We are a soil-survey contractor and build our own field equipment in a small fabrication shop.
We need a towed platform that maps the topsoil of farm fields with several instruments in one pass.

1. Volume: one a year at most. It is a middle-priced machine, which we must be able to repair ourselves.
2. Towing: by a pickup with a 50 mm ball (ISO 1103), 350 to 550 mm above the ground. Field use only, up to 10 km/h, with 10 kN of pull at the hitch.
3. Conductivity: our meter needs four soil contacts in a line across the travel, the outer two at least 2.8 m apart.
4. Gamma: the detector measures 120 x 605 mm and weighs 12.5 kg. Its underside rides 250 to 350 mm above the soil with an open view down. It comes off without tools. Leave room and strength for a second module of 12.5 kg.
5. Near infrared: the reading is taken in the soil, at a depth that we can set from 40 to 130 mm. Allow 1,200 N of drag there. Stones must not wreck it.
6. pH: two electrodes, 12 x 160 mm, take readings in freshly opened soil at standstill, and are rinsed on board. Carry at least 200 litres of water. The structure must bear 400 kg of it, for a larger tank later.
7. Spare capacity: 100 kg of further instruments that are raised and lowered with the soil tools.
8. Between fields: soil tools at least 200 mm clear of the ground, and no more than 2.4 m wide and 2.3 m high. It must also fit a flatbed 5 m long and be tied down there.
9. Mass: at most 1,100 kg with the tank empty.
10. Weather: rain, mud and dust. Electrical equipment to IP54.
11. Power: generated on board. The 24 V side may draw 1,500 W.
12. Safety: anyone on either side can stop all powered movement, while data logging goes on.

# The design

**What the field asks of the frame**

I design for a 3 g bump. The tank stands 110 mm ahead of the rear axle, so 380 of the 400 kg of water rests there. With half of an estimated 920 kg, each rear wheel carries (460 + 380) / 2 = 420 kg, or 12.4 kN at 3 g. If half of the 100 kg of spare instruments rests there too, it is 445 kg, or 13.1 kN.

At the hitch I add 1.5 kN sideways to the 10 kN pull. In the soil I take 1.2 kN of drag, and 3 kN when one electrode hits a stone.

**Keeping depth independent of the hitch**

| Choice | Taken | Rejected, and why |
|---|---|---|
| Wheels | Four, with a hinged drawbar and front castors | Two wheels: 200 mm of ball height moves the soil contacts by 200 x 1455 / 3352 = 87 mm |
| Lifting | An inner frame carries tools and cabinets | Lifting the chassis on its wheels: about 1,250 kg with water and spare instruments, 12.3 kN against about 4.7 kN |
| Guiding | Four separate rods | Actuators as guides: 4.2 kN / 4 x 300 mm puts 130 MPa in a 30 mm push tube |
| Width | Sliding tubes with four pin positions | Folding arms: one working width only |
| Soil contact | Toothed rolling discs | Fixed tines: they gather straw |

The fixed frame is 3220 x 1500 mm, of 80 x 100 x 3 tube. With the slides out, discs and shoe run clear of the wheel tracks.

**Four actuators that must stay level**

The inner frame travels 300 mm on 40 mm rods. If one rod took all 4.2 kN midway in its 398 mm span, it would see 67 MPa. The plastic bushes guide over 76 mm with 0.6 mm of play. They would bind once the side actuators, 1080 mm apart, differ by 0.6 / 76 x 1080 = 8.5 mm. Two unlinked driver pairs that differ by 5% drift 15 mm in a stroke. So the two lift drivers share a sync cable, and stop at 2 mm of difference.

| Axis | Needs | Has |
|---|---|---|
| Lift | About 4.7 kN / 4 = 1.2 kN each (estimate) | 4.5 kN each, with brake |
| Gamma fold | 38.5 kg x 9.81 x 0.69 m / 0.237 m / 2 = 0.55 kN each | 2.5 kN each, with brake |
| pH plunge | To be tested in dry soil | 804 mm² x 0.6 MPa = 480 N |
| Disc pressure | To be tested | 37 N/mm x 30 mm x 85 / 200 = 470 N |
| Slides | About 200 N by hand (estimate) | Handle and lock pin |

**Four electrodes across 3.16 m**

The discs are 470 mm across. At 30 mm deep the chord is 230 mm and the tooth pitch 92 mm, so at least two teeth are in the soil. Plastic bearing housings insulate each disc from its arm. A stone bends the 80 x 80 x 3 slide at the toolbar's mouth: 3 kN x 736 mm / 22,000 mm³ = 100 MPa.

**One furrow for two sensors**

The optical shoe is 48 mm wide and floats on parallel links under a 1,200 N gas spring. A row of holes sets its sole from 30 to 151 mm deep. An M4 shear bolt holds it level. It bears 4.2 kN at 176 mm from the pivot, against drag 202 mm below, which gives 3.7 kN. The soil's upward push lowers that, so I count on about 3 kN. The shoe then tips tail up.

The pH slide is 44 mm wide and enters the same furrow. Its foot lands on the floor after 175 to 296 mm of a 300 mm stroke, so the tips go 25 mm deep at every setting, as long as the shoe doesn't sink below it.

**Pull through the drawbar**

The side force loads one pivot bearing with 1.5 x 993 / 170 + 5 = 13.8 kN; it is rated at 17.8 kN static. The 40 mm shaft sees 13.8 kN x 50 mm / 6,283 mm³ = 110 MPa. Each hanger holds its bearing 295 mm below the rail. That makes 4.1 kN m, or about 180 MPa in the bare tube, so it is S355 with gussets.

**Pieces without tooling**

At one a year nothing pays for a mould or die. Shapes are therefore straight cuts, flat profiles, simple folds and turned rounds.

| Pieces | Material | Process |
|---|---|---|
| Fixed and lift frames, toolbar, slides | S235 | Sawn tube, mostly jig-drilled; all but the slides welded |
| Forks, hangers, axle braces, the lift frame's tool and rack carriers | S355 | Sawn tube, welded |
| Gussets, cheeks, lugs and clamp plates of the steel frames | S235, S355 | Laser |
| Guide rods | Hardened shaft steel, chromed | Sawn, ends ground |
| King pins, disc shafts | S355 | Turned |
| Shoe body; sole and discs | Stainless 304; wear steel 450 HB | Laser; nose then folded, discs ground |
| Collars and insulators; guide bushes | Acetal | Milled or laser-cut; turned |
| Gamma frame and roof | 6063-T6, 5052-H32; gamma legs 6061-T6 | Sawn or laser, welded |
| Racks | 6063-T6 slotted profile | Sawn |

I buy actuators, air cylinder, gas spring, bearings, wheel hubs, stub axles, wheels, cabinets, tank, generator and all instruments.

**Power, leads and hoses**

The lift draws 52 A, the fold 18 A and the compressor 14 A. Together that is 2,016 W, so they run one at a time. The 40 A supply is buffered by a 22 Ah battery. Four stop buttons open a contactor in the drives' feed only.

Energy chains serve the rear rail, the roof and both slides. Other leads and hoses to the lift frame hang in loops. Air runs at 6 bar to the pH cylinder, and water through a pump to two nozzles.

**Putting it together and servicing it**

Before welding, try the gas spring's lugs and the disc arms in their forks: they are 12 mm plate in 12.2 mm, so grind those that are too thick, and keep paint off them there. Weld and coat the frames, then fit wheels and drawbar. Pin the lift actuators, lower the inner frame in and drop the guide rods through. Tools, gamma frame, tank, racks and roof follow, then leads and calibration. Sole and window change as one. The computer cabinet's door clears the generator only with the lift raised.

**Check against the brief**

| Need | Verdict |
|---|---|
| 1 Volume, price | No tooling needed; not costed, so the price has to be worked out. Own repair: met, as the frames are stock tube to weld, and sole, discs and disc bearings are screwed on |
| 2 Ball height | Met: 350 to 550 mm needs at most 7 degrees either way, and the drawbar swings from -24 to 90 degrees |
| 2 Pull of 10 kN, 10 km/h | To be tested; the front rail's 170 MPa is an estimate. No brakes or springs: field only |
| 3 Contacts | Met with the slides fully out: 2 x 1.58 = 3.16 m, against 2.8 m; the next pin position gives only 2.76 m |
| 4 Detector | Met: 362 - 60 = 302 mm high, within 250 to 350 mm, 560 mm open between its strips, toggle clamps and plug |
| 4 Second module | The actuators can lift it, 0.55 of 2.5 kN. Its room is missed: of the 310 mm ahead of the detector's feet a second pair takes 200 mm, but the detector's plug and coil of spare lead leave 86 mm. Another place for both, with a lead that follows the fold, has to be worked out; the model doesn't have it yet. The frame's strength is to be tested |
| 5 Depth | Set from 30 to 151 mm at six settings; the floating shoe can still sink 35 mm in soft soil or ride up on firm soil, so the true depth is to be tested |
| 5 Drag, stones | To be tested |
| 6 Water | Met: 9.4 x 3.88 x 6.33 dm inside, about 230 litres against 200 |
| 6 Load of 400 kg | Tank bearers see about 190 MPa at 3 g. Side rails and axle braces, about 210 and 250 MPa, are estimates to be tested. They leave out the spare instruments' 6%, which brings the rails near the 235 MPa at which S235 yields: they have to be worked out again, and become S355 if they fall short |
| 6 pH | To be tested; only 4 mm of stroke is left at the deepest setting. Missed there if the shoe sinks its full 35 mm: 296 + 35 = 331 mm, so the cylinder needs a longer stroke than its 300 mm |
| 7 Spare 100 kg | Within the actuators' rating, even if all of it hangs on one: 1.2 + 1.0 = 2.2 of 4.5 kN; the inner frame is to be tested with it |
| 8 Clearance | Discs met, 1 + 270 - 40 = 231 mm with their arms down, against 200 mm. Shoe met at its top setting, 224 mm under the heel; barely 200 mm at the next; missed at the four deepest, down to 103 mm, unless it is bolted higher first. Pull-out pins must replace the shoe hanger's two bolts, so that it goes to its top setting before every move; the shoe must stand on the ground while they are out, or it drops. With both out, the cheeks guide the hanger only sideways, so guides ahead of it and behind it have to be worked out, and the pins' play is to be tested |
| 8 Size | Met: 2.07 of 2.4 m wide with slides and lamp arm in, 2.0 of 2.3 m high, at most 4.43 of 5 m long with the drawbar and the gamma frame up; four lashing eyes |
| 9 Mass | Budget 800 kg, summed estimate 920 kg: over my budget, but under the 1,100 kg allowed; to be weighed |
| 10 IP54 | Missed for the generator, which has open cooling louvres: it needs a housing with filtered air and the exhaust led out, and its cooling has to be worked out. The rest is to be tested; generator and laptop stand outside the roof's edge |
| 11 Power | Lift 1,248 W, leaving 252 W for instruments; to be measured. The supply gives 40 x 24 = 960 W, so at 1,500 W the battery adds 540 W; its recharging between lifts has to be worked out |
| 12 Stop | Missed for the pH slide: two buttons on each side cut the electric drives, but stored air can still move the cylinder, as nothing vents it. A valve must vent it when the stop contactor opens, and a spring-applied rod lock must keep the slide from dropping; the lock may lengthen the cylinder |

Other weak spots, of which the model has the first two remedies not yet:
- A stainless pin turns in the stainless lower lug of the gas spring and may gall: it needs a pin of zinc-plated steel.
- The guide blocks' 2 mm washers span 15 mm holes and may dish: they need hardened ones 4 mm thick, on blocks 2 mm shorter.
- The gas spring's force against the shoe's weight is to be proven.

**Live air, a wet generator, no second module and a low shoe**

The model that follows has none of the cures for these yet. The pH slide's vent, lock and longer stroke, the generator's housing and the second module's place hold up its release. The hanger's pins can follow, but the clearance stays open until then: the shoe must be bolted at its top setting before every move.

design.py (build123d, millimetres) builds the pieces and their assembly, and ends with product, the parts list, where each made piece names the folder of its shop programs. Part 1 of 7:

FILE: design.py
"""Towed soil sensing platform in work mode: x to its right, y forward, z up, origin on the ground under the rear axle."""

from collections import defaultdict
from contextlib import contextmanager
from functools import cache
from math import atan2, cos, degrees, hypot, pi, radians, sin, tan

from build123d import *


# Stock tube: width, height, wall, corner radius
RAIL, PORTAL, DECK, BEARER = (80, 100, 3, 6), (60, 80, 3, 6), (60, 100, 3, 6), (40, 60, 3, 6)
AXLE_LEG, TOOLBAR, SLIDE, DRAWBAR = (80, 80, 4, 8), (100, 100, 3, 6), (80, 80, 3, 6), (70, 70, 3, 6)
GALLOWS, SHANK, HANGER, MAST, LAMP_ARM = (40, 80, 2, 4), (40, 50, 3, 5), (40, 50, 4, 8), (40, 40, 3, 5), (20, 20, 2, 2)
POST, ROOF, CROSS_WIDE, CROSS_NARROW = (40, 40, 3, 3), (40, 40, 2, 3), (100, 40, 3, 3), (80, 40, 3, 3)
FORK_HEAD, FORK_LEG, TOW_HANGER = (80, 100, 5, 7.5), (80, 60, 4, 6), (60, 80, 4, 6)
AXLE_BRACE, GAMMA_LEG = (40, 80, 2.5, 5), (40, 40, 4, 3)

# Fixed frame
FRAME_X, FRAME_REAR, FRAME_FRONT, FRAME_TOP = 750, -910, 2310, 865
FRAME_BOTTOM, RAIL_Z, RAIL_X = FRAME_TOP - RAIL[1], FRAME_TOP - RAIL[1] / 2, FRAME_X - RAIL[0] / 2
REAR_RAIL_Y, FRONT_RAIL_Y = FRAME_REAR + RAIL[0] / 2, FRAME_FRONT - RAIL[0] / 2
PORTAL_YS, PORTAL_LENGTH, PORTAL_TOP = (-570, 1985), 320, 1335
PORTAL_SPAN, PORTAL_AXIS_Z = PORTAL_LENGTH - PORTAL[0], PORTAL_TOP - PORTAL[0] / 2
ROD_D, SEAT_T = 40, 6

# Running gear
REAR_R, REAR_X, REAR_SHOULDER_X, BRACE_REACH = 455, 900, 835, 260
FRONT_R, FRONT_X, FRONT_SHOULDER_X, TRAIL = 295, 750, 700, 80
FORK_X, FORK_NOSE, FORK_HEEL, FORK_CAP_T, SWIVEL_PLATE_T, SWIVEL_CLAMP_T, SWIVEL_SHOULDER_Z = 605, 75, 36, 4, 15, 10, 732
KING_D, KING_COLLAR_D, KING_COLLAR_T, KING_BEVEL = 49.8, 62, 6, 10
FORK_Z = SWIVEL_SHOULDER_Z - 36  # the hub stands 4 proud of the head at both ends, for its welds
FORK_DROP = FORK_Z - FORK_HEAD[0] / 2 - FRONT_R
FORK_LEAN, FORK_LENGTH = degrees(atan2(TRAIL, FORK_DROP)), hypot(TRAIL, FORK_DROP)
REAR_STUDS, FRONT_BOLTS = (6, 205), (5, 112)  # count and pitch circle of the standard wheel fixings
HUB_ENDS, SPLIT_PIN_RISE = {"rear": 97.25, "front": 66.25, "swivel": 66}, 21.5  # where the outer bearing ends, and from there to the split pin
PILLOW_H, PILLOW_FOOT, PILLOW_PITCH, PILLOW_RING, PIVOT_D = 49.2, 18, 137, (-19, 30.2), 40  # UCP208
HANGER_X, HANGER_END, DRAWBAR_Z, DRAWBAR_TAIL, DRAWBAR_REACH, DRAWBAR_DROP, LATCH_Y = 85, 100, 470, 110, 1030, 24, 92
GUSSET_DEPTH, GUSSET_DROP, GUSSET_T, LOCK_PULL, CLIP_AT, CLIP_PULL = 28, 165, 5, 130, 104, 80
DRAWBAR_Y = FRAME_FRONT + PILLOW_H

# Lift frame
DECK_X, DECK_REAR, DECK_FRONT, DECK_TOP, LIFT, SINK = 640, -800, 2200, 965, 300, 30  # drawn with the tools on the soil, SINK above the stroke's end
DECK_Z, DECK_INNER_X = DECK_TOP - DECK[1] / 2, DECK_X - DECK[0]
CROSS_YS, CROSS_Z, CLAMP_T, CLAMP_BOLT_Z, STRAP_PITCH, DOWEL_D, DOWEL_L = (-180, 850, 1790), DECK_TOP - 30, 8, 57, 140, 16, 70
JACK_INSET, JACK_SIDE_Y, JACK_FOOT_Z, JACK_EYE_Z, JACK_CLOSED, JACK_HALF, GALLOWS_TOP = 130, 660, 470, 510, 588, 46, 1220
EYE_W, LUG_T, PIN_D, LUG_HOLE = 20, 6, 12, 12.2
PAD_T, SHIM_T, BLOCK_L, BLOCK_W, BLOCK_H, BLOCK_Z, BLOCK_HOLE, BUSH_D, BUSH_FLANGE_T = 10, 2, 98, 100, 76, 946, 15, 46, 3

# Disc electrodes
TOOLBAR_Y, TOOLBAR_Z, TOOLBAR_X, TOOL_LEG_X = CROSS_YS[2], 390, 844, 480
SLIDE_TRAVEL, SLIDE_TAIL_X, COLLAR_L, LOCK_X = 600, 605, 20, 780
INNER_UNIT_X, OUTER_UNIT_X, DISC_OFFSET, UNIT_HALF, UNIT_BOLT_X = 388, 1500, 80, 56, 43
SLIDE_TIP_X = OUTER_UNIT_X + UNIT_HALF
DISC_D, DISC_T, DISC_TEETH, DISC_ROOT_D, DISC_BOLT_CIRCLE, DISC_EDGE_R, DISC_BEVEL = 470, 3, 16, 412, 75, 240, 8
ARM_Y, ARM_Z, DISC_Y, DISC_Z, ARM_T, ARM_W, ARM_LEVER, ARM_SWING, ARM_FALL = 1655, 320, 1455, 236, 12, 56, 85, 15, 12  # the disc rides 55 up and 40 down
CHEEK_GAP, TRUNNION_D, CLEVIS_L, SPRING_D, SPRING_WIRE, SPRING_FITTED, SPRING_FREE = 46, 24, 48, 44, 7, 150, 180
ARM_PIN_D, ARM_HUB_D, ARM_BUSH_D, DISC_RING, DISC_HOUSING_T = 16, 36, 22, (2.3, 33.3), 12  # the ring and the flange of a UCF204

# Gamma frame
LEG_X, HINGE_Y, HINGE_Z, GAMMA_FOLD = 530, FRAME_REAR - POST[0] / 2, 465, 38
GAMMA_X, GAMMA_Z, GAMMA_FRONT, GAMMA_REAR, SIDE_T = 570, 280, -1110, -1865, 5
FOLD_TOP, FOLD_EYE, FOLD_CLOSED, FOLD_STROKE = (-985, 820), (-1298, 330), 385, 200
DOUBLER_T, FOLD_SEAT_X, FOLD_SHOULDER = 4, LEG_X + EYE_W / 2 + 0.3, 25
DETECTOR_Y, DETECTOR_Z, DETECTOR_D, DETECTOR_L, STRIP_X, STRIP_W, STRIP_T = -1620, 362, 120, 605, 360, 160, 4
SONAR_X, SONAR_LOOK, SONAR_WINDOW, SONAR_PLATE_T = 505, 36, 40, 6  # its holder, and from there to where it looks down

# Optical shoe and pH unit
TOOL_X, SHOE_Z, SHOE_TOP, SHANK_Y, WINDOW_Y, SHOE_REAR, SHOE_LEAN, SOLE_T, SHOE_SIDE_T, WINDOW_D = 288, -28, 155, -238, -365, -565, 14, 10, 4, 20
SHANK_PINS, LINK_RUN, LINK_RISE, STAY_PIN, STAY_FOOT, LINK_T = (241, 443), 115, 40, 356, (-540, 70), 6  # along and across the leaning shank
STAY_HEAD = SHANK_Y - STAY_PIN * sin(radians(SHOE_LEAN)), STAY_PIN * cos(radians(SHOE_LEAN))
LINK_W, LINK_PLAY, LINK_SWING, LINK_STOP_D, LINK_BUSH_D = 34, 0.3, (-23, 45), 16, 18  # the shoe floats 35 down and 90 up
STAY_TRIM = (4.5, 8), (6, -8), (7.5, 0)  # the stay's further holes: so much longer, and so far aside
KNUCKLE, KNUCKLE_Z, KNUCKLE_END, EAR_R, SHANK_END, SHOE_TRIP = (40, 40, 68), 168, 18, 20, 173, 55  # the shoe tips so far about its knuckle
KNUCKLE_Y, NOSE_T, NOSE_BEND_R, NOSE_ANGLE, NOSE_WING, NOSE_TOP = (SHANK[1] + KNUCKLE[1]) / 2, 3, 4, 80, 29, 138
STAY_X, SHEAR_D, SHEAR_L, SHEAR_HOLE, SHOE_HEEL, OPTICS_REACH, FIBRE_RISE, FIBRE_LEAN = 33.5, 4, 90, 4.2, 70, 135, 136, 27  # shoe and pH mast take the same shear bolt
HANGER_ENDS, HANGER_BOLTS, DEPTH_STEP, DEPTH_STEPS, STRUT_EYES = (250, 860), (735, 835), 25, 5, ((30, 495), (66, 835))
MAST_Y, MAST_BOTTOM, MAST_TOP, MAST_BOLTS, CYLINDER_Z, PH_BORE, PH_STROKE, PH_TIP_Z, PROBE_SLIDE_T = -640, 190, 895, (815, 875), 415, 32, 300, 150, 4
PH_ROD_D, PH_ROD_X, PH_DEPTH, PROBE_W, PROBE_TOE, ELECTRODE_X, ELECTRODE_Y, ELECTRODE_SHANK = 20, 32, 25, 44, 52, 9, -56, 135  # the foot's toe and the electrodes, from the cylinder's axis
YOKE_T, YOKE_SCREWS, HOLDER_D, HOLDER_Y, CAP_H = 14, (26, 13), 36, -36, 24
HOLDER_H, FOOT_Z, PROBE_SLIDE_Z = ELECTRODE_SHANK - PH_DEPTH, PH_TIP_Z + PH_DEPTH, CYLINDER_Z - YOKE_T - PROBE_SLIDE_T

# Roof
ROOF_REAR, ROOF_FRONT = PORTAL_YS[0] - PORTAL_LENGTH / 2 - POST[0], PORTAL_YS[1] + PORTAL_LENGTH / 2 + POST[0]
EAVE_Z, ROOF_PITCH, RIDGE_LENGTH, KNEE, VALANCE, TARP_T, POST_LINK_T = 1890, 8, 395, 265, 47, 1, 5
ROOF_Y, ROOF_UNDER = (ROOF_REAR + ROOF_FRONT) / 2, EAVE_Z - ROOF[1]
POST_YS, BOW_YS = (ROOF_REAR + POST[0] / 2, ROOF_FRONT - POST[0] / 2), (ROOF_Y - RIDGE_LENGTH / 2 + 20, ROOF_Y + RIDGE_LENGTH / 2 - 20)
CHAIN_X, CHAIN_Y = 532, BOW_YS[0] - POST[0] / 2 - 4

# Mudguards, tank, racks and cabinets
GUARD_TOP, GUARD_HALF, GUARD_SLOPE, GUARD_LEG, GUARD_X, GUARD_W, GUARD_LIP, GUARD_T = 950, 338, 67, 468, 758, 242, 35, 3
TANK_X, TANK_REAR, TANK_FRONT, TANK_BOTTOM, TANK_TOP, STRAP_X = 500, -90, 310, 805, 1460, 185
CLIP_ZS, CLIP_H, BATTERY_STRAP_X = (1150, 1340), 14, 45
PROFILE, RACK_X, RACK_TOP, CABINET_H, CABINET_D, CABINET_Z = 40, 330, 1455, 400, 195, 1255
CABINET_WIDE, CABINET_NARROW, CABINET_SLIM, DOOR_D, SKIN, MOUNTING_T = 600, 380, 240, 15, 1.5, 4
GENERATOR, GENERATOR_X, GENERATOR_Y, SHELF_Z, SHELF_X, SHELF_REAR, STANCHION_L = (280, 500, 355), 900, 800, 945, 1040, -1205, 285
GLAND_Z, MOTOR_CABLE, RIM, GASKET_W, GASKET_T = 60, 8, (24, 36), 10, 4
DOOR_FACE, DOOR_PIN, DOOR_PIN_OUT, DOOR_PIN_PROUD = CABINET_D + DOOR_D, 4, 9, 4
TONGUE_REACH, TONGUE_T, TONGUE_Z = 28, 3, -16.6  # the tongue's front lies so far behind the door's face
DOOR_SWING = {CABINET_WIDE: 65, CABINET_NARROW: 65, CABINET_SLIM: 110}
DOOR_LOCKS = {CABINET_WIDE: [(-200, 142), (200, 142)], CABINET_NARROW: [(-105, 142), (105, 142)], CABINET_SLIM: [(-74, -10)]}
GLANDS, BOARD = {CABINET_WIDE: range(-225, 226, 50), CABINET_NARROW: range(-125, 126, 50), CABINET_SLIM: (-50, 0, 50)}, (130, 90)
BUTTON_THREAD = [{"male": True, "d": 22, "pitch": 1.5, "from": [0, 0, 0], "to": [0, 0, -14]}]  # IEC 60947-5-1, 22 mm
DRIVER, DRIVER_XS, DRIVER_Y = (100, 90, 40), (-170, -50, 70), 95  # lift master, lift follower and fold driver on the control plate
SYNC_AT, SYNC_D, SYNC_H, SYNC_KEY, SYNC_BOW = (30, 32), 12, 10, 2, 30  # a driver's keyed sync socket, and the rise of the cable over it
TRAY_W, TRAY_H, TRAY_T, TRAY_SPACER = 60, 50, 1, 35

# Energy chains as drawn: the two legs, bend radius, width, height and pitch
SLIDE_CHAIN, REAR_CHAIN, ROOF_CHAIN = (735, 45, 28, 30, 25, 40), (230, 140, 92.5, 130, 35, 40), (895, 60, 55, 65, 30, 46)
SLIDE_CHAIN_X, SLIDE_CHAIN_Y, SLIDE_CHAIN_Z, REAR_CHAIN_X, REAR_CHAIN_Z, ROOF_CHAIN_Z, CHAIN_TAB = 705, TOOLBAR_Y - 18, 313, -300, 625, 840, 45
CHAIN_REACH = 32  # from the last link to the tab of the end bracket that it pivots in

# Metric fasteners: pitch, clearance hole, spanner size, bolt head, nut and lock nut heights
METRIC = {3: (0.5, 3.4, 5.5, 2, 2.4, 4), 4: (0.7, 4.5, 7, 2.8, 3.2, 5), 5: (0.8, 5.5, 8, 3.5, 4.7, 6.2), 6: (1, 6.6, 10, 4, 5.2, 7), 8: (1.25, 9, 13, 5.3, 6.8, 9.2),
          10: (1.5, 11, 16, 6.4, 8.4, 11.4), 12: (1.75, 13.5, 18, 7.5, 10.8, 14.4), 16: (2, 17.5, 24, 10, 14.8, 19.6), 18: (1.5, 19, 24, 8, 18, 18), 20: (1.5, 22, 30, 12.5, 22, 22)}
SLEEVES = {6: (7, 12), 8: (9, 14), 10: (11, 16), 12: (14, 20), 16: (18, 24)}  # bore and outside of the tube that keeps a box section from being crushed
LEG_SLEEVE = 10  # the gamma legs share the sleeve that fits a 4 mm wall
RIVET_NUTS = {5: (7, 11), 6: (9, 13)}  # hole, and length as set
E_CLIPS = {12: (9, 18.5, 1.1), 16: (12, 23, 1.3)}  # by the pin: groove, outside, thickness
WASHERS = {16: (17, 30, 3), 20: (21, 37, 3)}
UP, DOWN, RIGHT, LEFT, FORE, AFT = (Vector(v) for v in ((0, 0, 1), (0, 0, -1), (1, 0, 0), (-1, 0, 0), (0, 1, 0), (0, -1, 0)))
CUT, COMMON = Mode.SUBTRACT, Mode.INTERSECT


# ---------------------------------------------------------------- Features

def outline(points, plane=Plane.XY):
    """A closed sketch through (x, y) or (x, y, corner radius)."""
    with BuildSketch(plane) as sketch:
        turn = sum(a[0] * b[1] - b[0] * a[1] for a, b in zip(points, [*points[1:], points[0]]))
        Polygon(*[p[:2] for p in points][::1 if turn > 0 else -1], align=None)
        for radius in sorted({p[2] for p in points if len(p) > 2 and p[2]}):
            corners = [p for p in points if p[2:] == (radius,)]
            fillet([v for v in sketch.vertices() if any(hypot(v.X - p[0], v.Y - p[1]) < 1e-4 for p in corners)], radius)
    return sketch.sketch


def oblong(x0, x1, y0, y1, r=0):
    return [(x0, y0, r), (x1, y0, r), (x1, y1, r), (x0, y1, r)]


def ring_of(count, circle, start=0):
    return [(circle / 2 * cos(radians(start + 360 * k / count)), circle / 2 * sin(radians(start + 360 * k / count))) for k in range(count)]


def prism(points, start, end, across="z", mode=Mode.ADD):
    """An outline in (x, y), (y, z) or (x, z), extruded along z, x or y."""
    plane = {"z": Plane.XY.offset(start), "x": Plane.YZ.offset(start), "y": Plane.XZ.offset(-start)}[across]
    extrude(outline(points, plane), amount=end - start, dir={"z": UP, "x": RIGHT, "y": FORE}[across], mode=mode)


def block(x0, x1, y0, y1, z0, z1, r=0, across="z", mode=Mode.ADD):
    """A block whose edges along one axis are rounded."""
    face, span = {"z": ((x0, x1, y0, y1), (z0, z1)), "x": ((y0, y1, z0, z1), (x0, x1)), "y": ((x0, x1, z0, z1), (y0, y1))}[across]
    prism(oblong(*face, r), *span, across, mode)


def rod(d, start, end, mode=Mode.ADD):
    way = Vector(end) - Vector(start)
    with Locations(Plane(origin=start, z_dir=way)):
        Cylinder(d / 2, way.length, align=(Align.CENTER, Align.CENTER, Align.MIN), mode=mode)


def plate(points, t, holes=()):
    """A flat plate on z = 0 with round holes (x, y, d); a number for the outline gives a disc."""
    if isinstance(points, list):
        prism(points, 0, t)
    else:
        rod(points, (0, 0, 0), (0, 0, t))
    for x, y, d in holes:
        rod(d, (x, y, 0), (x, y, t), CUT)


def turned(profile, mode=Mode.ADD):
    """A profile of (radius, z), revolved about z."""
    revolve(outline(profile, Plane.XZ), Axis.Z, mode=mode)


def sleeve(inner, outer, z0, z1, edge=0):
    a, b = inner / 2, outer / 2
    turned([(a, z0), (b - edge, z0), (b, z0 + edge), (b, z1 - edge), (b - edge, z1), (a, z1)] if edge else oblong(a, b, z0, z1))


def hexagon(across_flats, z0, z1, mode=Mode.ADD):
    prism(ring_of(6, across_flats / cos(radians(30))), z0, z1, mode=mode)


def tube(section, length, start=0, end=0):
    """Box section along z; the end cuts pass through the axis at 0 and length, mitred about y."""
    w, h, wall, r = section
    with BuildSketch(Plane.XY.offset(-w if start else 0)) as sketch:
        RectangleRounded(w, h, r)
        if r > wall:
            RectangleRounded(w - 2 * wall, h - 2 * wall, r - wall, mode=CUT)
        else:
            Rectangle(w - 2 * wall, h - 2 * wall, mode=CUT)
    extrude(sketch.sketch, amount=length + w * bool(start) + w * bool(end))
    for z, mitre, keep in ((0, start, Keep.TOP), (length, end, Keep.BOTTOM)):
        if mitre:
            split(bisect_by=Plane(origin=(0, 0, z), z_dir=(-sin(radians(mitre)), 0, cos(radians(mitre)))), keep=keep)


def flange(panel, start, end, angle, leg, t, r):
    """Folds a straight leg on to the edge start-end of a panel that lies on its left, up for a positive angle. Returns the leg's plane: x from the edge's end to its start, y along the leg."""
    a, b = panel.from_local_coords((*start, 0)), panel.from_local_coords((*end, 0))
    along, up = (b - a).normalized(), panel.z_dir
    out = along.cross(up)
    axis = Axis(a + up * (t + r if angle > 0 else -r), -along if angle > 0 else along)
    edge = Face(Wire.make_polygon([a, b, b + up * t, a + up * t]))
    revolve(edge, axis, abs(angle))
    way = out.rotate(axis, abs(angle))
    extrude(edge.rotate(axis, abs(angle)), amount=leg, dir=way)
    origin = axis.position + (b - axis.position).rotate(Axis((0, 0, 0), axis.direction), abs(angle))
    return Plane(origin=origin, x_dir=-along, z_dir=up.rotate(axis, abs(angle)))


def profile_section():
    """Outline and voids of the 40 x 40 aluminium profile with 8 mm slots."""
    side = [(-18, -20), (-4.1, -20), (-4.1, -15.7), (-9.5, -15.7), (-9.5, -12.5), (-4.5, -7.5), (4.5, -7.5), (9.5, -12.5), (9.5, -15.7), (4.1, -15.7), (4.1, -20), (18, -20)]
    void = [(12, 12), (17.6, 12), (17.6, 16.6), (16.6, 17.6), (12, 17.6)]
    turns = [(1, 0), (0, 1), (-1, 0), (0, -1)]
    return [(x * c - y * s, x * s + y * c) for c, s in turns for x, y in side], [[(x * c - y * s, x * s + y * c) for x, y in void] for c, s in turns]


PROFILE_CORE = 6.8


def slotted_profile(length):
    rim, voids = profile_section()
    prism(rim, 0, length)
    extrude([outline(void).face() for void in voids], amount=length, dir=UP, mode=CUT)
    rod(PROFILE_CORE, (0, 0, 0), (0, 0, length), CUT)


def screw_holes(piece):
    """The clearance and tapped holes that the fastenings of the layout ask of this piece."""
    tools = []
    for (at, along, d), (depth, kind) in HOLES[piece].items():
        plane = Plane(origin=at, z_dir=along)
        tools.append(Solid.make_cylinder(d / 2, depth + 0.02, plane.offset(-0.01)))
        if kind == "blind":
            core, run_out = d / 2 - METRIC[d][0] / 2, depth + 3 * METRIC[d][0]
            tools += [Solid.make_cylinder(core, run_out, plane), Solid.make_cone(core, 0, core * 0.6, plane.offset(run_out))]
        if kind == "countersunk":
            tools.append(Solid.make_cone(d * 1.02, 0, d * 1.02, plane))
    add(tools, mode=CUT)


# ---------------------------------------------------------------- Standard fasteners

@cache
def make_screw(kind, d, length):
    """The origin lies on the face that bears on the work."""
    with BuildPart() as p:
        tip = min(0.6, 0.12 * d)
        turned([(0, 0), (d / 2, 0), (d / 2, tip - length), (d / 2 - tip, -length), (0, -length)])
        if kind in ("Bolt", "Shear bolt"):
            hexagon(METRIC[d][2], 0, METRIC[d][3])
        elif kind == "Cap screw":
            sleeve(0, {3: 5.5, 4: 7, 5: 8.5, 6: 10, 8: 13, 10: 16}[d], 0, d)
            hexagon(0.8 * d, 0.45 * d, d, CUT)
        elif kind == "Button screw":
            r = 0.875 * d if d > 5 else 0.95 * d
            turned([(0, 0), (r, 0), (r, 0.08 * d), (0.9 * r, 0.24 * d), (0.45 * r, 0.55 * d), (0, 0.55 * d)])
            hexagon(0.6 * d, 0.2 * d, d, CUT)
        elif kind == "Countersunk screw":
            turned([(0, 0), (1.12 * d, 0), (d / 2, -0.62 * d), (0, -0.62 * d)])
            hexagon(0.6 * d, -0.4 * d, 0, CUT)
        elif kind == "Wheel stud":
            sleeve(0, 30, 0, METRIC[d][3], 1)
            sleeve(0, d + 0.5, -12, 0)  # knurled
        elif kind == "Wheel bolt":
            turned([(0, 1), (9.5, 1), (9.5, 0), (7.5, -2 / tan(radians(30))), (0, -2 / tan(radians(30)))])
            hexagon(17, 1, 14)
        else:  # a stud with a wide domed head, for tarpaulins
            turned([(0, 0), (11, 0), (11, 2), (6, 3), (5, 7, 2), (0, 7)])
            hexagon(4, 3.5, 7, CUT)
    return p.part


@cache
def make_nut(kind, d):
    _, _, across_flats, _, high, locking = METRIC[d]
    with BuildPart() as p:
        hexagon(across_flats, 0, 0.8 * d if kind == "Castle nut" else high)
        if kind == "Lock nut":
            turned([(0, high), (0.47 * across_flats, high), (0.4 * across_flats, locking), (0, locking)])
        elif kind == "Wheel nut":
            turned([(0, 0), (12, 0), (10, -2), (0, -2)])
        elif kind == "Castle nut":
            sleeve(0, across_flats - 2, 0.8 * d, high)
            with Locations((0, 0, high)), PolarLocations(0, 3, 30, 180):
                Box(2 * d, 4.5, 2 * (high - 0.8 * d), mode=CUT)
        rod(d, (0, 0, -2), (0, 0, locking), CUT)
    return p.part


@cache
def make_washer(d):
    with BuildPart() as p:
        sleeve(*WASHERS[d][:2], 0, WASHERS[d][2])
    return p.part


# ---------------------------------------------------------------- Shapes that several pieces share

MOTOR_OFFSET, GEAR_CASE_Z, MOTOR_END_Z = 66, (24, 84), 245


def headed_pin(grip, d=PIN_D):
    """A pin along -z from under its head, grooved for an E-clip DIN 6799."""
    (groove, _, t), r, head = E_CLIPS[d], d / 2 - 0.02, d / 2 + 3
    near, far = -grip - 0.5, -grip - 0.55 - t
    turned([(0, 3), (head - 0.5, 3), (head, 2.5), (head, 0), (r, 0), (r, near), (groove / 2, near), (groove / 2, far), (r, far), (r, -grip - 4), (r - 1, -grip - 5), (0, -grip - 5)])


def e_clip(d):
    groove, outside, t = E_CLIPS[d]
    throat = groove / 2 - 0.7
    sleeve(groove, outside, 0, t)
    prism([(0, -throat), (3, -throat), (outside / 2 + 0.75, -throat - 1.7), (outside / 2 + 0.75, throat + 1.7), (3, throat), (0, throat)], 0, t, mode=CUT)


def rivet_nut(d):
    """As set in a 3 mm wall; z = 0 is the wall's outer face."""
    outside, length = RIVET_NUTS[d]
    r, bulge = outside / 2, outside / 2 + 1.2
    turned([(d / 2 + 0.2, 0), (r, 0), (r, -3), (bulge, -3), (bulge, -4.5), (r, -4.5), (r, -length), (d / 2, -length), (d / 2, -4.5), (d / 2 + 0.2, -4.5)])


def rim_frame(w, z0, z1):
    """A ring round a cabinet's opening."""
    a, b = w / 2 - RIM[0], CABINET_H / 2 - RIM[1]
    block(-a - GASKET_W, a + GASKET_W, -b - GASKET_W, b + GASKET_W, z0, z1, 4)
    block(-a, a, -b, b, z0, z1, mode=CUT)


def actuator_eye(z, toward, across):
    half = Vector(EYE_W / 2, 0, 0) if across == "x" else Vector(0, EYE_W / 2, 0)
    prism([(-13, z + toward * 26), (13, z + toward * 26), (13, z - toward * 14, 12), (-13, z - toward * 14, 12)], -EYE_W / 2, EYE_W / 2, across)
    rod(PIN_D + 0.1, Vector(0, 0, z) - half, Vector(0, 0, z) + half, CUT)


def actuator_housing(eye_across):
    """Gear case and motor cover; z runs from the rear eye along the rod, and the motor lies toward -y."""
    low, high = GEAR_CASE_Z
    prism([(-34, 30, 14), (34, 30, 14), (42, -MOTOR_OFFSET - 42, 36), (-42, -MOTOR_OFFSET - 42, 36)], low, high)
    prism([(-37, -24, 3), (37, -24, 3), (42, -MOTOR_OFFSET - 42, 36), (-42, -MOTOR_OFFSET - 42, 36)], high, MOTOR_END_Z)
    fillet(faces().sort_by(Axis.Z)[0].edges(), 9)
    block(-29, 29, -MOTOR_OFFSET - 14, 24, low + 8, high - 6, 10, mode=CUT)
    rod(60, (0, -MOTOR_OFFSET, high - 6), (0, -MOTOR_OFFSET, MOTOR_END_Z - 5), CUT)
    rod(16.4, (0, 0, high - 6), (0, 0, high), CUT)
    rod(14, (0, -MOTOR_OFFSET, MOTOR_END_Z - 5), (0, -MOTOR_OFFSET, MOTOR_END_Z), CUT)
    actuator_eye(0, 1, eye_across)


def actuator_tube(closed):
    block(-22, 22, -23, 23, GEAR_CASE_Z[1], closed - 34, 9)
    rod(30.2, (0, 0, GEAR_CASE_Z[1]), (0, 0, closed), CUT)


def actuator_rod(closed, eye_across):
    """Push tube with the screw's nut in its tail, drawn fully in."""
    sleeve(0, 30, GEAR_CASE_Z[1] + 2, closed - 24, 1)
    rod(16.4, (0, 0, 0), (0, 0, closed - 40), CUT)
    actuator_eye(closed, -1, eye_across)


def actuator_screw(closed):
    low = GEAR_CASE_Z[0] + 8
    turned([(0, low), (14, low), (14, low + 10), (22, low + 10), (22, low + 24), (8, low + 24), (8, closed - 50), (0, closed - 50)])


def actuator_motor():
    low, high = GEAR_CASE_Z
    rod(60, (0, -MOTOR_OFFSET, high - 6), (0, -MOTOR_OFFSET, MOTOR_END_Z - 35))
    rod(12, (0, -MOTOR_OFFSET, low + 34), (0, -MOTOR_OFFSET, high - 6))
    rod(48, (0, -MOTOR_OFFSET + 29, low + 35), (0, -MOTOR_OFFSET + 29, low + 45))
    rod(30, (0, -MOTOR_OFFSET + 29, low + 18), (0, -MOTOR_OFFSET + 29, low + 35))


def bearing_cone(bore, outside, width):
    """Inner ring with its rollers; the wide end lies on z = 0."""
    turned([(bore / 2, 0), (outside / 2 - 2.6, 0), (outside / 2 - 6.6, width - 1), (bore / 2, width - 1)])


def bearing_cup(bore, outside, width):
    race = lambda z: (outside / 2 - 2.5 - 4 * z / (width - 1), z)
    turned([race(3), (outside / 2, 3), (outside / 2, width), race(width)])


def spindle(kind, seats):
    """An axle from its tail to the outer bearing's seat, and its M20 x 1.5 end with the split pin's hole."""
    z, cross = seats[-1][1], HUB_ENDS[kind] + SPLIT_PIN_RISE
    turned([*seats, (10, z), (10, z + 3), (8.8, z + 3), (8.8, z + 8), (10, z + 8), (10, z + 29.5), (8.5, z + 31), (0, z + 31)])
    rod(4, (0, -11, cross), (0, 11, cross), CUT)


def bar_link(length, width, t):
    """A flat link with round ends, between two holes on x."""
    with BuildSketch() as sketch, Locations((length / 2, 0)):
        SlotCenterToCenter(length, width)
    extrude(sketch.sketch, amount=t)


def fork_end():
    """A clevis DIN 71752 with its pin hole on x, reaching along z."""
    block(-12, 12, -12, 12, -14, 34, 10, "x")
    block(-6.1, 6.1, -13, 13, -15, 24, mode=CUT)
    rod(PIN_D + 0.1, (-13, 0, 0), (13, 0, 0), CUT)


def band(points, width, across, t=1.5):
    """A closed strap, drawn tight round an outline of square corners or of the radii given."""
    grown = []
    for before, (x, y, *r), after in zip([points[-1], *points], points, [*points[1:], points[0]]):
        a, b = (Vector(x - q[0], y - q[1]).normalized() for q in (before, after))
        shift = (a + b) * (t / a.cross(b).length)
        grown.append((x + shift.X, y + shift.Y, (r[0] if r else 0) + t))
    prism(grown, -width / 2, width / 2, across)
    prism(points, -width / 2, width / 2, across, CUT)


def chain_loop(first, second, radius, width, high, pitch):
    """Energy chain: a leg along z, a half turn under z = 0 toward +y, and a second leg. Its links are hollow, and open between their cross bars."""
    second -= CHAIN_REACH
    for wall, mode in ((0, Mode.ADD), (3, CUT)):
        w, h = width / 2 - wall, high / 2 - wall
        block(-w, w, -h, h, 0, first, mode=mode)
        block(-w, w, 2 * radius - h, 2 * radius + h, 0, second, mode=mode)
        revolve(outline(oblong(-w, w, -h, h)), Axis((0, radius, 0), RIGHT), 180, mode=mode)
    in_bend = round(pi * radius / pitch)
    gaps = [Pos(0, y, pitch * (k + 0.5)) for y, length in ((0, first), (2 * radius, second)) for k in range(int((length - 30) / pitch))]
    with Locations(gaps + [Pos(0, radius, 0) * Rot(X=180 * (k + 0.5) / in_bend) * Pos(0, -radius, 0) for k in range(in_bend)]):
        Box(width - 6, high + 4, pitch * 0.3, mode=CUT)
        with Locations((0, high / 2, 0), (0, -high / 2, 0)):
            Box(width, high * 0.5, pitch * 0.2, mode=CUT)


def chain_end(chain, side):
    """The second leg's end bracket: a tab between two cheeks, which take the last link."""
    second, radius, width, high = chain[1:5]
    inside, y = width / 2 + 0.3, 2 * radius + side * (high / 2 - 1.5)
    block(-inside, inside, y - 1.5, y + 1.5, second, second + CHAIN_TAB)
    for s in (1, -1):
        block(*sorted((s * inside, s * (inside + 3))), 2 * radius - high / 2, 2 * radius + high / 2, second - CHAIN_REACH - 12, second + CHAIN_TAB)


def collar(play_outside, play_inside):
    """A frame between toolbar and slide. It is cut to the two tubes as they measure, and is notched for the toolbar's inner seam."""
    outer, inner = TOOLBAR[0] / 2 - TOOLBAR[2] - play_outside / 2, SLIDE[0] / 2 + play_inside / 2
    plate(oblong(-outer, outer, -outer, outer, 4), COLLAR_L)
    block(-inner, inner, -inner, inner, 0, COLLAR_L, 5, mode=CUT)
    block(-outer - 3, 2 - outer, -12, 12, 0, COLLAR_L, 2, mode=CUT)


def device(w, h, d, r=3):
    """A bought unit on z = 0, with an ear above and below."""
    block(-w / 2, w / 2, -h / 2, h / 2, 0, d, r)
    block(-10, 10, -h / 2 - 16, h / 2 + 16, 0, 3, 4)


def door_hinges(w):
    """Each has x along its pin and y toward the door. The slim door swings aside; the others fold down."""
    if w == CABINET_SLIM:
        return [Pos(w / 2 + DOOR_PIN_OUT, y, DOOR_FACE + DOOR_PIN_PROUD) * Rot(Z=90) for y in (-130, 130)]
    return [Pos(s * (w / 2 - 35), -CABINET_H / 2 - DOOR_PIN_OUT, DOOR_FACE + DOOR_PIN_PROUD) for s in (-1, 1)]


@cache
def hinge_fork():
    # The box's half of a hinge
    with BuildPart() as p:
        prism([(-6, -27), (DOOR_PIN_OUT, -27), (DOOR_PIN_OUT, -19), (3.8, -19), (3.8, 3.8, 3), (-6, 3.8, 3)], -14, 14, "x")
        block(-6.2, 6.2, -6, 4, -14, 4, mode=CUT)
        rod(DOOR_PIN, (-14, 0, 0), (14, 0, 0), CUT)
    return p.part


@cache
def hinge_lug(swing):
    # The door's half; its heel meets the fork when the door is open
    c, s = cos(radians(swing)), sin(radians(swing))
    with BuildPart() as p:
        rod(9, (-6, 0, 0), (6, 0, 0))
        block(-6, 6, 0, 26, -DOOR_PIN_PROUD, 2)
        prism([(y * c + z * s, z * c - y * s) for y, z in ((-6, -19), (-10, -19), (-10, 0), (0, 0), (0, -8), (-6, -12))], -6, 6, "x")
        rod(DOOR_PIN + 0.1, (-6, 0, 0), (6, 0, 0), CUT)
    return p.part


def enclosure(w, glands):
    """Wall box on z = 0, open toward +z, with a sealing lip, two hinge forks, and glands along its floor; those without a cable are plugged."""
    h, fork = CABINET_H / 2, hinge_fork()
    block(-w / 2, w / 2, -h, h, 0, CABINET_D, 3)
    block(1.2 - w / 2, w / 2 - 1.2, 1.2 - h, h - 1.2, SKIN, CABINET_D - SKIN, 2, mode=CUT)
    rim_frame(w, CABINET_D - SKIN, DOOR_FACE - SKIN - GASKET_T)
    for x in glands:
        rod(30, (x, -h - 12, GLAND_Z), (x, -h, GLAND_Z))
    with Locations(door_hinges(w)):
        add(fork)


def door(w):
    """The wall box's own door, drawn shut on it: a pan with a foamed-in gasket and two hinge lugs."""
    a, b, lug = w / 2 - 2, CABINET_H / 2 - 2, hinge_lug(DOOR_SWING[w])
    block(-a, a, -b, b, CABINET_D + 1, DOOR_FACE, 3)
    block(SKIN - a, a - SKIN, SKIN - b, b - SKIN, CABINET_D, DOOR_FACE - SKIN, 1.5, mode=CUT)
    rim_frame(w, DOOR_FACE - SKIN - GASKET_T, DOOR_FACE - SKIN)
    with Locations(door_hinges(w)):
        add(lug)


def lock_spindle():
    """Ends in a square of 8 for the tongue; the door's face is z = 0."""
    turned([(0, 4), (8.5, 4), (8.5, 0), (6, 0), (6, TONGUE_Z), (0, TONGUE_Z)])
    block(-4, 4, -4, 4, TONGUE_Z - TONGUE_T + 0.5, TONGUE_Z)


def cable_tray(piece, length):
    """A channel along x with two rows of slots in each wall, which are left out where a screw sits."""
    half = TRAY_W / 2 - 2 * TRAY_T
    plate(oblong(-length / 2, length / 2, -half, half), TRAY_T)
    for s in (1, -1):
        flange(Plane.XY, (s * length / 2, s * half), (-s * length / 2, s * half), 90, TRAY_H - 2 * TRAY_T, TRAY_T, TRAY_T)
    count, screws = int(length / 75), [hole_at[0] for hole_at, along, d in HOLES[piece] if along[1]]
    for z, size, first in ((33, (48, 14), 0), (14, (30, 7), 0.5)):
        xs = [75 * (k + first - (count - 1) / 2) for k in range(count - bool(first))]
        with Locations([(x, 0, z) for x in xs if all(abs(x - screw) > size[0] / 2 + 7 for screw in screws)]):
            Box(size[0], TRAY_W + 2, size[1], mode=CUT)


def push_button():
    """22 mm panel unit; the panel's face is z = 0."""
    turned([(0, 11), (10, 11, 2), (10, 7), (14.5, 7, 1.5), (14.5, 0), (11, 0), (11, -14), (9.5, -14), (9.5, -45), (0, -45)])


def tarpaulin_panel(eave, ridge, run, pitch):
    """The slope lies on z = 0 and rises along y from the fold; the valance hangs from it."""
    slope = run / cos(radians(pitch))
    plate([(-eave / 2, 0), (eave / 2, 0), *([(ridge / 2, slope), (-ridge / 2, slope)] if ridge else [(0, slope)])], TARP_T)
    flange(Plane.XY, (-eave / 2, 0), (eave / 2, 0), pitch - 90, VALANCE - ROOF[3], TARP_T, ROOF[3])


def generator_body():
    """The generator's outer form, lying along y."""
    w, l, h = GENERATOR
    prism([(-w / 2 + 8, 12, 14), (w / 2 - 8, 12, 14), (w / 2, h - 110, 200), (w / 2 - 22, h, 45), (22 - w / 2, h, 45), (-w / 2, h - 110, 200)], -l / 2, l / 2, "y")
    prism([(8 - l / 2, 12, 14), (l / 2 - 8, 12, 14), (l / 2, h - 130, 200), (l / 2 - 28, h, 55), (28 - l / 2, h, 55), (-l / 2, h - 130, 200)], -w / 2, w / 2, "x", COMMON)
    block(-w / 2, w / 2, -l / 2, l / 2, 0, h, 40, mode=COMMON)

# ---------------------------------------------------------------- Fixed frame: MAG-welded tube, powder-coated as one


@cache
def make_right_rail():
    with BuildPart() as p:
        tube(RAIL, FRONT_RAIL_Y - REAR_RAIL_Y, -45, 45)
        screw_holes("Right rail")
    return p.part


@cache
def make_left_rail():
    with BuildPart() as p:
        tube(RAIL, FRONT_RAIL_Y - REAR_RAIL_Y, -45, 45)
        screw_holes("Left rail")
    return p.part


@cache
def make_rear_rail():
    with BuildPart() as p:
        tube(RAIL, 2 * RAIL_X, -45, 45)
        screw_holes("Rear rail")
    return p.part


@cache
def make_front_rail():
    with BuildPart() as p:
        tube(RAIL, 2 * RAIL_X, -45, 45)
        screw_holes("Front rail")
    return p.part


@cache
def make_portal_upright():
    with BuildPart() as p:
        tube(PORTAL, PORTAL_AXIS_Z - FRAME_TOP, 0, 45)
    return p.part


@cache
def make_post_upright():
    with BuildPart() as p:
        tube(PORTAL, PORTAL_AXIS_Z - FRAME_TOP, 0, 45)
        screw_holes("Post upright")
    return p.part


@cache
def make_portal_head():
    with BuildPart() as p:
        tube(PORTAL, PORTAL_SPAN, -45, 45)
        rod(ROD_D + 1, (-PORTAL[0], 0, PORTAL_SPAN / 2), (PORTAL[0], 0, PORTAL_SPAN / 2), CUT)
        screw_holes("Portal head")
    return p.part


@cache
def make_rod_seat():
    """Locates the guide rod on the rail and under the portal's head; each pair is welded with a plumb rod through it."""
    with BuildPart() as p:
        plate(oblong(-28, 28, -70, 70, 6), SEAT_T, [(0, 0, ROD_D + 0.5)])
    return p.part


@cache
def make_guide_rod():
    with BuildPart() as p:
        sleeve(0, ROD_D, 0, PORTAL_TOP - FRAME_TOP - 0.2, 0.6)
    return p.part


@cache
def make_rod_cap():
    with BuildPart() as p:
        plate(oblong(-30, 30, -45, 45, 20), 4)
        screw_holes("Rod cap")
    return p.part


@cache
def make_lashing_eye():
    # Stands square to the end rail
    with BuildPart() as p:
        plate([(0, -42), (62, -42, 14), (62, -5, 14), (12, 42), (0, 42)], 8, [(38, -18, 22)])
    return p.part


@cache
def make_axle_leg():
    with BuildPart() as p:
        tube(AXLE_LEG, FRAME_BOTTOM - REAR_R + 60)
        rod(50, (-50, 0, 60), (50, 0, 60), CUT)
    return p.part


@cache
def make_axle_brace():
    # As wide as the rail and the leg, so that it bears on their side walls
    with BuildPart() as p:
        tube(AXLE_BRACE, hypot(BRACE_REACH, BRACE_REACH), -45, 45)
    return p.part


@cache
def make_drawbar_hanger():
    with BuildPart() as p:
        tube(TOW_HANGER, FRAME_BOTTOM - DRAWBAR_Z + HANGER_END)
        screw_holes("Drawbar hanger")
    return p.part


@cache
def make_hanger_gusset():
    # Four to a hanger, in line with its side walls, run up the rail's front and back and keep its section square.
    # With 14 kN on one bearing the rail stays under 170 MPa and the hanger under 230
    # Three more do the same at each axle leg, where a tank bearer takes the fourth one's place
    with BuildPart() as p:
        top = RAIL[1] - RAIL[3]
        plate([(0, -GUSSET_DROP), (6, -GUSSET_DROP), (GUSSET_DEPTH, -5, 60), (6, top), (0, top)], GUSSET_T)
    return p.part


@cache
def make_drawbar_stop():
    # The drawbar's tail meets it only when the coupling is let down almost to the ground, 300 below a car's ball
    with BuildPart() as p:
        plate(oblong(TOW_HANGER[0] / 2 - HANGER_X, HANGER_X - TOW_HANGER[0] / 2, -25, 25), 10)
    return p.part


@cache
def make_drawbar_rest():
    # The upright drawbar leans on it
    with BuildPart() as p:
        plate(oblong(-30, 30, -40, 40, 6), 12)
    return p.part


@cache
def make_hanger_washer_plate():
    # Spreads the pull of the pillow block's bolts over the hanger's back
    with BuildPart() as p:
        plate(oblong(-30, 30, -92, 92, 6), 8)
        screw_holes("Hanger washer plate")
    return p.part


@cache
def make_drawbar_latch():
    # A lock pin through both keeps the drawbar upright for transport
    with BuildPart() as p:
        plate([(0, -35), (LATCH_Y + 20, -20, 18), (LATCH_Y + 20, 20, 18), (0, 35)], 8, [(LATCH_Y, 0, 12.5)])
    return p.part


@cache
def make_shackle():
    with BuildPart() as p:
        with Locations(Plane.YZ * Pos(0, -44)):
            Torus(27, 6)
        block(-10, 10, -10, 10, -30, 0, mode=CUT)
        for s in (1, -1):
            prism([(-13, -24), (13, -24), (13, 13, 12), (-13, 13, 12)], s * 10, s * 22, "y")
        screw_holes("Shackle")
    return p.part


@cache
def make_shackle_pin():
    with BuildPart() as p:
        turned([(0, 16), (11, 16, 5), (11, 0), (8, 0), (8, -44), (0, -44)])
    return p.part


@cache
def make_tank_bearer():
    # Carries the tank between the side rails
    with BuildPart() as p:
        tube(BEARER, 2 * (FRAME_X - RAIL[0]))
        screw_holes("Tank bearer")
    return p.part


@cache
def make_jack_cheek():
    # Drawn outward from the actuator's axis, and in height. It is welded up the rail's whole side and across its underside,
    # so that the actuator's 4.5 kN at 130 goes into the walls as shear, about 20 MPa
    with BuildPart() as p:
        top, ear, toe = FRAME_TOP - SINK - 8, FRAME_TOP - RAIL[3], JACK_INSET + RAIL[0] - RAIL[3]
        plate([(JACK_INSET, ear), (JACK_INSET, FRAME_BOTTOM), (toe, FRAME_BOTTOM), (toe, FRAME_BOTTOM - 15, 8), (55, JACK_FOOT_Z - 10, 8), (-55, JACK_FOOT_Z - 10, 8), (-55, JACK_FOOT_Z + 40, 8),
               (40, top, 8), (JACK_INSET - 22, top, 4), (JACK_INSET - 18, ear, 4)], 4)
    return p.part


@cache
def make_jack_foot():
    with BuildPart() as p:
        plate(oblong(-JACK_HALF, JACK_HALF, -45, 45), 8)
    return p.part


@cache
def make_clevis_lug():
    with BuildPart() as p:
        plate([(-28, -32), (28, -32), (14, 17, 14), (-14, 17, 14)], LUG_T, [(0, 0, LUG_HOLE)])
    return p.part


# ---------------------------------------------------------------- Hubs, wheels and castors; the cones slide on their axles and the cups are 0.04 tight in the hubs


@cache
def make_rear_stub_axle():
    """z = 0 is the shoulder behind the inner bearing."""
    with BuildPart() as p:
        spindle("rear", [(0, -175), (23.9, -175), (24.9, -174), (24.9, 0), (19.99, 0), (19.99, 21), (18, 23), (18, 76), (14.99, 79), (14.99, 96)])
    return p.part


@cache
def make_rear_hub():
    """Its spigot fits the 160 centre bore of a 6 x 205 wheel."""
    with BuildPart() as p:
        turned([(40.5, -9), (53, -9), (54, -8), (54, 58), (122.5, 58), (122.5, 70), (79.9, 70), (79.9, 77), (78.9, 78), (72, 78), (70, 70), (49.9, 70), (49.9, 80), (42, 104), (41, 105),
                (31.5, 105), (30.98, 104.5), (30.98, 80), (28, 80), (28, 40), (36, 30), (36, 19.75), (39.98, 19.75), (39.98, -8.5)])
        screw_holes("Rear hub")
    return p.part


@cache
def make_rear_hub_cap():
    with BuildPart() as p:
        turned([(27, 98), (30.5, 98), (31.02, 99), (31.02, 105), (36, 105), (36, 135), (30, 141), (0, 141), (0, 135), (27, 135)])
    return p.part


@cache
def make_front_stub_axle():
    with BuildPart() as p:
        spindle("front", [(0, -130), (14.9, -130), (15.9, -129), (15.9, 0), (12.49, 0), (12.49, 17), (12, 18), (12, 47), (12.49, 48), (12.49, 65)])
    return p.part


@cache
def make_king_pin():
    """A kerb of 2 kN under a bump of 3 g bends the 40 mm seat to 200 MPa."""
    # Its collar seats under the plate, 4 above the hub, and takes a 4 mm fillet. Its bevelled end is welded full from above and dressed flush.
    # The kerb's 1.27 kN m puts 50 MPa in the two welds
    with BuildPart() as p:
        r, seat = KING_D / 2, SWIVEL_SHOULDER_Z - FRAME_BOTTOM + SWIVEL_PLATE_T
        end, under = seat - SWIVEL_PLATE_T + 1, seat + KING_COLLAR_T
        spindle("swivel", [(0, end), (r - KING_BEVEL, end), (r, end + KING_BEVEL), (r, seat), (KING_COLLAR_D / 2, seat), (KING_COLLAR_D / 2, under), (r, under),
                           (r, 0), (19.99, 0), (19.99, 21), (18, 23), (18, 46), (14.99, 49), (14.99, 65)])
    return p.part


@cache
def make_split_pin():
    """Through a castle nut's slot, with its legs spread."""
    with BuildPart() as p:
        rod(3.7, (-15, 0, 0), (15, 0, 0))
        with Locations(Plane.XZ.move(Pos(-17.8, 0, 0))):
            Cylinder(3.6, 3.7)
            Cylinder(1.7, 3.7, mode=CUT)
        block(14, 15.8, -7, 7, -1.85, 1.85)
    return p.part


SWIVEL_SEATS = (67.96, 54.96)  # for the cups of a 32008 and a 32006


@cache
def make_swivel_hub():
    """Both cup seats are bored after it is welded into the fork."""
    with BuildPart() as p:
        lower, upper = (d / 2 for d in SWIVEL_SEATS)
        turned([(34.5, -8), (41, -8), (42, -7), (42, 40), (35, 40), (35, 79), (34, 80), (28, 80), (upper, 79.5), (upper, 49), (24.5, 49), (24.5, 32), (31, 24), (31, 19), (lower, 19), (lower, -7.5)])
    return p.part

@cache
def make_swivel_cap():
    with BuildPart() as p:
        turned([(23.5, 73), (27, 73), (27.52, 74), (27.52, 80), (31, 80), (31, 101), (27, 105), (0, 105), (0, 100), (23.5, 100)])
    return p.part


@cache
def make_small_hub():
    """Its spigot fits the centre bore of a 5 x 112 wheel."""
    with BuildPart() as p:
        turned([(26.5, -8), (35, -8), (36, -7), (36, 38), (75, 38), (75, 50), (33, 50), (33, 79), (32, 80), (26.5, 80), (25.98, 79.5), (25.98, 50), (23, 50), (23, 16.25), (25.98, 16.25), (25.98, -7.5)])
        screw_holes("Small hub")
    return p.part


@cache
def make_small_hub_cap():
    with BuildPart() as p:
        turned([(22, 73), (25.5, 73), (26.02, 74), (26.02, 80), (29, 80), (29, 101), (25, 105), (0, 105), (0, 100), (22, 100)])
    return p.part


@cache
def make_cone_30208():
    with BuildPart() as p:
        bearing_cone(40, 80, 19.75)
    return p.part


@cache
def make_cup_30208():
    with BuildPart() as p:
        bearing_cup(40, 80, 19.75)
    return p.part


@cache
def make_cone_30206():
    with BuildPart() as p:
        bearing_cone(30, 62, 17.25)
    return p.part


@cache
def make_cup_30206():
    with BuildPart() as p:
        bearing_cup(30, 62, 17.25)
    return p.part


@cache
def make_cone_30205():
    with BuildPart() as p:
        bearing_cone(25, 52, 16.25)
    return p.part


@cache
def make_cup_30205():
    with BuildPart() as p:
        bearing_cup(25, 52, 16.25)
    return p.part


@cache
def make_cone_32008():
    with BuildPart() as p:
        bearing_cone(40, 68, 19)
    return p.part


@cache
def make_cup_32008():
    with BuildPart() as p:
        bearing_cup(40, 68, 19)
    return p.part


@cache
def make_cone_32006():
    with BuildPart() as p:
        bearing_cone(30, 55, 17)
    return p.part


@cache
def make_cup_32006():
    with BuildPart() as p:
        bearing_cup(30, 55, 17)
    return p.part


@cache
def make_swivel_seal():
    with BuildPart() as p:
        turned([(24.9, -8), (34, -8), (34, 0), (31.6, 0), (31.6, -6), (27, -6), (27, -3), (24.9, -3)])
    return p.part


@cache
def make_rear_hub_seal():
    with BuildPart() as p:
        turned([(24.9, -8), (40, -8), (40, 0), (37, 0), (37, -6), (27, -6), (27, -3), (24.9, -3)])
    return p.part


@cache
def make_small_hub_seal():
    with BuildPart() as p:
        turned([(15.9, -7), (26, -7), (26, 0), (23.5, 0), (23.5, -5), (18, -5), (18, -2), (15.9, -2)])
    return p.part


@cache
def make_rear_rim():
    """z points outward from the tyre's middle."""
    with BuildPart() as p:
        turned([(80, 5), (125, 5), (140, 22, 12), (175, 22, 25), (215, -12, 10), (224, -12), (224, -25), (250, -40), (250, -74), (272, -78), (277, -88), (279, -84), (275, -72), (254, -70), (254, -38),
                (228, -23), (228, 25), (254, 38), (254, 70), (275, 72), (279, 84), (277, 88), (272, 78), (250, 74), (250, 40), (224, 27), (224, -4), (216, -5, 6), (177, 28, 28), (137, 28, 14), (122, 11), (80, 11)])
        with Locations([(x, y, 11) for x, y in ring_of(*REAR_STUDS, 30)]):
            CounterSinkHole(10, 12, 7, 90)
    return p.part


@cache
def make_rear_tyre():
    """Three ribs, and lugs round both shoulders."""
    with BuildPart() as p:
        half = [(254, 56), (254, 70), (275, 72), (290, 88, 30), (350, 103, 150), (405, 94), (428, 80), (440, 60), (447, 58), (451, 30), (437, 27), (437, 19), (REAR_R - 1, 15)]
        inside = [(420, 35, 40), (385, 78, 50), (310, 76, 50)]
        turned([*half, (REAR_R, 0), *[(r, -z, *c) for r, z, *c in half[::-1]], *[(r, -z, c) for r, z, c in inside[::-1]], *inside])
        lug = outline([(392, 90), (396, 102), (428, 100), (443, 88), (447, 63), (430, 63)], Plane.XZ.offset(-22))
        with PolarLocations(0, 34):
            add([Solid.extrude(face, (0, -44, 0)) for face in (lug.face(), lug.face().mirror(Plane.XY))])
    return p.part


@cache
def make_front_rim():
    with BuildPart() as p:
        turned([(33.2, 0), (74, 0), (88, 30, 10), (112, 30, 15), (150, 8), (154, 8), (154, -15), (174, -30), (174, -66), (191, -68), (194, -76), (196, -73), (193, -64), (178, -62), (178, -28), (158, -13),
                (158, 30), (178, 38), (178, 62), (193, 64), (196, 73), (194, 76), (191, 68), (174, 66), (174, 41), (154, 33), (154, 13), (151, 13), (113, 34, 17), (85, 34, 12), (71, 4), (33.2, 4)])
        with PolarLocations(134, 16):
            Cylinder(11, 100, mode=CUT)
        with Locations([(x, y, 4) for x, y in ring_of(*FRONT_BOLTS)]):
            CounterSinkHole(7.5, 9.5, 5, 60)
    return p.part


@cache
def make_front_tyre():
    with BuildPart() as p:
        half = [(178, 50), (178, 62), (193, 64), (205, 78, 15), (245, 88, 80), (290, 78, 22), (293, 46), (286, 45), (286, 39), (294, 38), (FRONT_R, 17), (287, 16), (287, 11), (FRONT_R, 10)]
        inside = [(276, 66, 20), (225, 74, 30)]
        turned([*half, *[(r, -z, *c) for r, z, *c in half[::-1]], *[(r, -z, c) for r, z, c in inside[::-1]], *inside])
    return p.part


@cache
def make_swivel_plate():
    """Clamped under the front rail, so that the track can be set."""
    with BuildPart() as p:
        plate([(-260, -65, 8), (-70, -65), (55, -45, 30), (55, 45, 30), (-70, 65), (-260, 65, 8)], SWIVEL_PLATE_T, [(0, 0, KING_D + 0.4)])
        screw_holes("Swivel plate")
    return p.part


@cache
def make_swivel_clamp():
    with BuildPart() as p:
        plate(oblong(-80, 80, -65, 65, 8), SWIVEL_CLAMP_T)
        screw_holes("Swivel clamp")
    return p.part


@cache
def make_fork_head():
    """Holds the swivel's hub. At a kerb the leg brings 0.7 and 1.1 kN m; the thick wall and the caps keep the weld's worst corner at 240 MPa, and at 60 standing."""
    with BuildPart() as p:
        tube(FORK_HEAD, FORK_NOSE + FRONT_X - FORK_X + FORK_HEEL)
        rod(84.4, (0, 0, FORK_NOSE), (50, 0, FORK_NOSE), CUT)
        rod(70.4, (0, 0, FORK_NOSE), (-50, 0, FORK_NOSE), CUT)
    return p.part


@cache
def make_fork_cap():
    """Welded all round on each end of the head, to keep it square; the hole is its vent and drain."""
    with BuildPart() as p:
        h, w = (side / 2 - 3.5 for side in FORK_HEAD[:2])
        plate(oblong(-h, h, -w, w, 4), FORK_CAP_T, [(9 - h, 0, 6)])
    return p.part


@cache
def make_fork_leg():
    with BuildPart() as p:
        tube(FORK_LEG, FORK_LENGTH + 40, FORK_LEAN)
        rod(32, (0, -40, FORK_LENGTH), (0, 40, FORK_LENGTH), CUT)
    return p.part


# ---------------------------------------------------------------- Drawbar


@cache
def make_drawbar_tube():
    with BuildPart() as p:
        tube(DRAWBAR, DRAWBAR_TAIL + DRAWBAR_REACH - 135)
        rod(PIVOT_D + 0.2, (-40, 0, DRAWBAR_TAIL), (40, 0, DRAWBAR_TAIL), CUT)
        screw_holes("Drawbar tube")
    return p.part


@cache
def make_drawbar_pivot():
    """One shaft through both walls of the drawbar. A pull of 10 kN with 1.5 kN sideways at the ball puts 14 kN on one bearing, and bends the shaft to 110 MPa."""
    with BuildPart() as p:
        sleeve(0, PIVOT_D + 0.02, -HANGER_X - 33, HANGER_X + 33, 0.4)
    return p.part


@cache
def make_drawbar_collar():
    # Shoulder for the pillow block's ring
    with BuildPart() as p:
        sleeve(PIVOT_D + 2, PIVOT_D + 10, 0, HANGER_X + PILLOW_RING[0] - DRAWBAR[0] / 2)
    return p.part


@cache
def make_pillow_block():
    with BuildPart() as p:
        foot = PILLOW_FOOT - PILLOW_H
        block(-92, 92, -PILLOW_H, foot, -27, 27, 14, "y")
        prism([(-52, foot), (52, foot), (49, 51, 46), (-49, 51, 46)], -17, 17)
        rod(53.6, (0, 0, -28), (0, 0, 28), CUT)
        for z in (-17, 11):
            rod(80, (0, 0, z), (0, 0, z + 6), CUT)
        screw_holes("Pillow block")
    return p.part


@cache
def make_pillow_ring():
    with BuildPart() as p:
        sleeve(PIVOT_D, 53, *PILLOW_RING)
    return p.part


@cache
def make_ball_coupling():
    """y = 0 is the drawbar's end."""
    with BuildPart() as p:
        prism([(-125, -30), (40, -30), (135, -22, 5), (135, 28, 35), (60, 40), (-125, 40)], -39, 39, "x")
        prism([(-39, -130), (39, -130), (39, 40), (30, 140, 28), (-30, 140, 28), (-39, 40)], -40, 50, mode=COMMON)
        block(-35, 35, -130, 30, -40, 35, mode=CUT)
        rod(50.5, (0, 98, -40), (0, 98, 0), CUT)
        prism([(70, 30), (40, 36), (20, 56), (-75, 78, 4), (-72, 92, 4), (40, 72, 20)], -13, 13, "x")
        screw_holes("Ball coupling")
    return p.part


# ---------------------------------------------------------------- Lift frame, its guides and its actuators


@cache
def make_deck_side_rail():
    with BuildPart() as p:
        tube(DECK, DECK_FRONT - DECK_REAR - DECK[0], -45, 45)
        screw_holes("Deck side rail")
    return p.part


@cache
def make_deck_end_rail():
    with BuildPart() as p:
        tube(DECK, 2 * DECK_X - DECK[0], -45, 45)
        screw_holes("Deck end rail")
    return p.part


@cache
def make_guide_pad():
    with BuildPart() as p:
        plate(oblong(-56, 56, -40, 40, 4), PAD_T)
        screw_holes("Guide pad")
    return p.part


@cache
def make_guide_shim():
    # Chosen from 0.5 to 3 thick, to take up what welding leaves between the two frames
    with BuildPart() as p:
        plate(oblong(-BLOCK_W / 2, BLOCK_W / 2, -40, 40, 4), SHIM_T)
        screw_holes("Guide shim")
    return p.part


@cache
def make_shoe_cross_tube():
    with BuildPart() as p:
        tube(DECK, 2 * (DECK_INNER_X - CLAMP_T))
    return p.part


@cache
def make_tool_cross_tube():
    with BuildPart() as p:
        tube(DECK, 2 * (DECK_INNER_X - CLAMP_T))
        screw_holes("Tool cross tube")
    return p.part
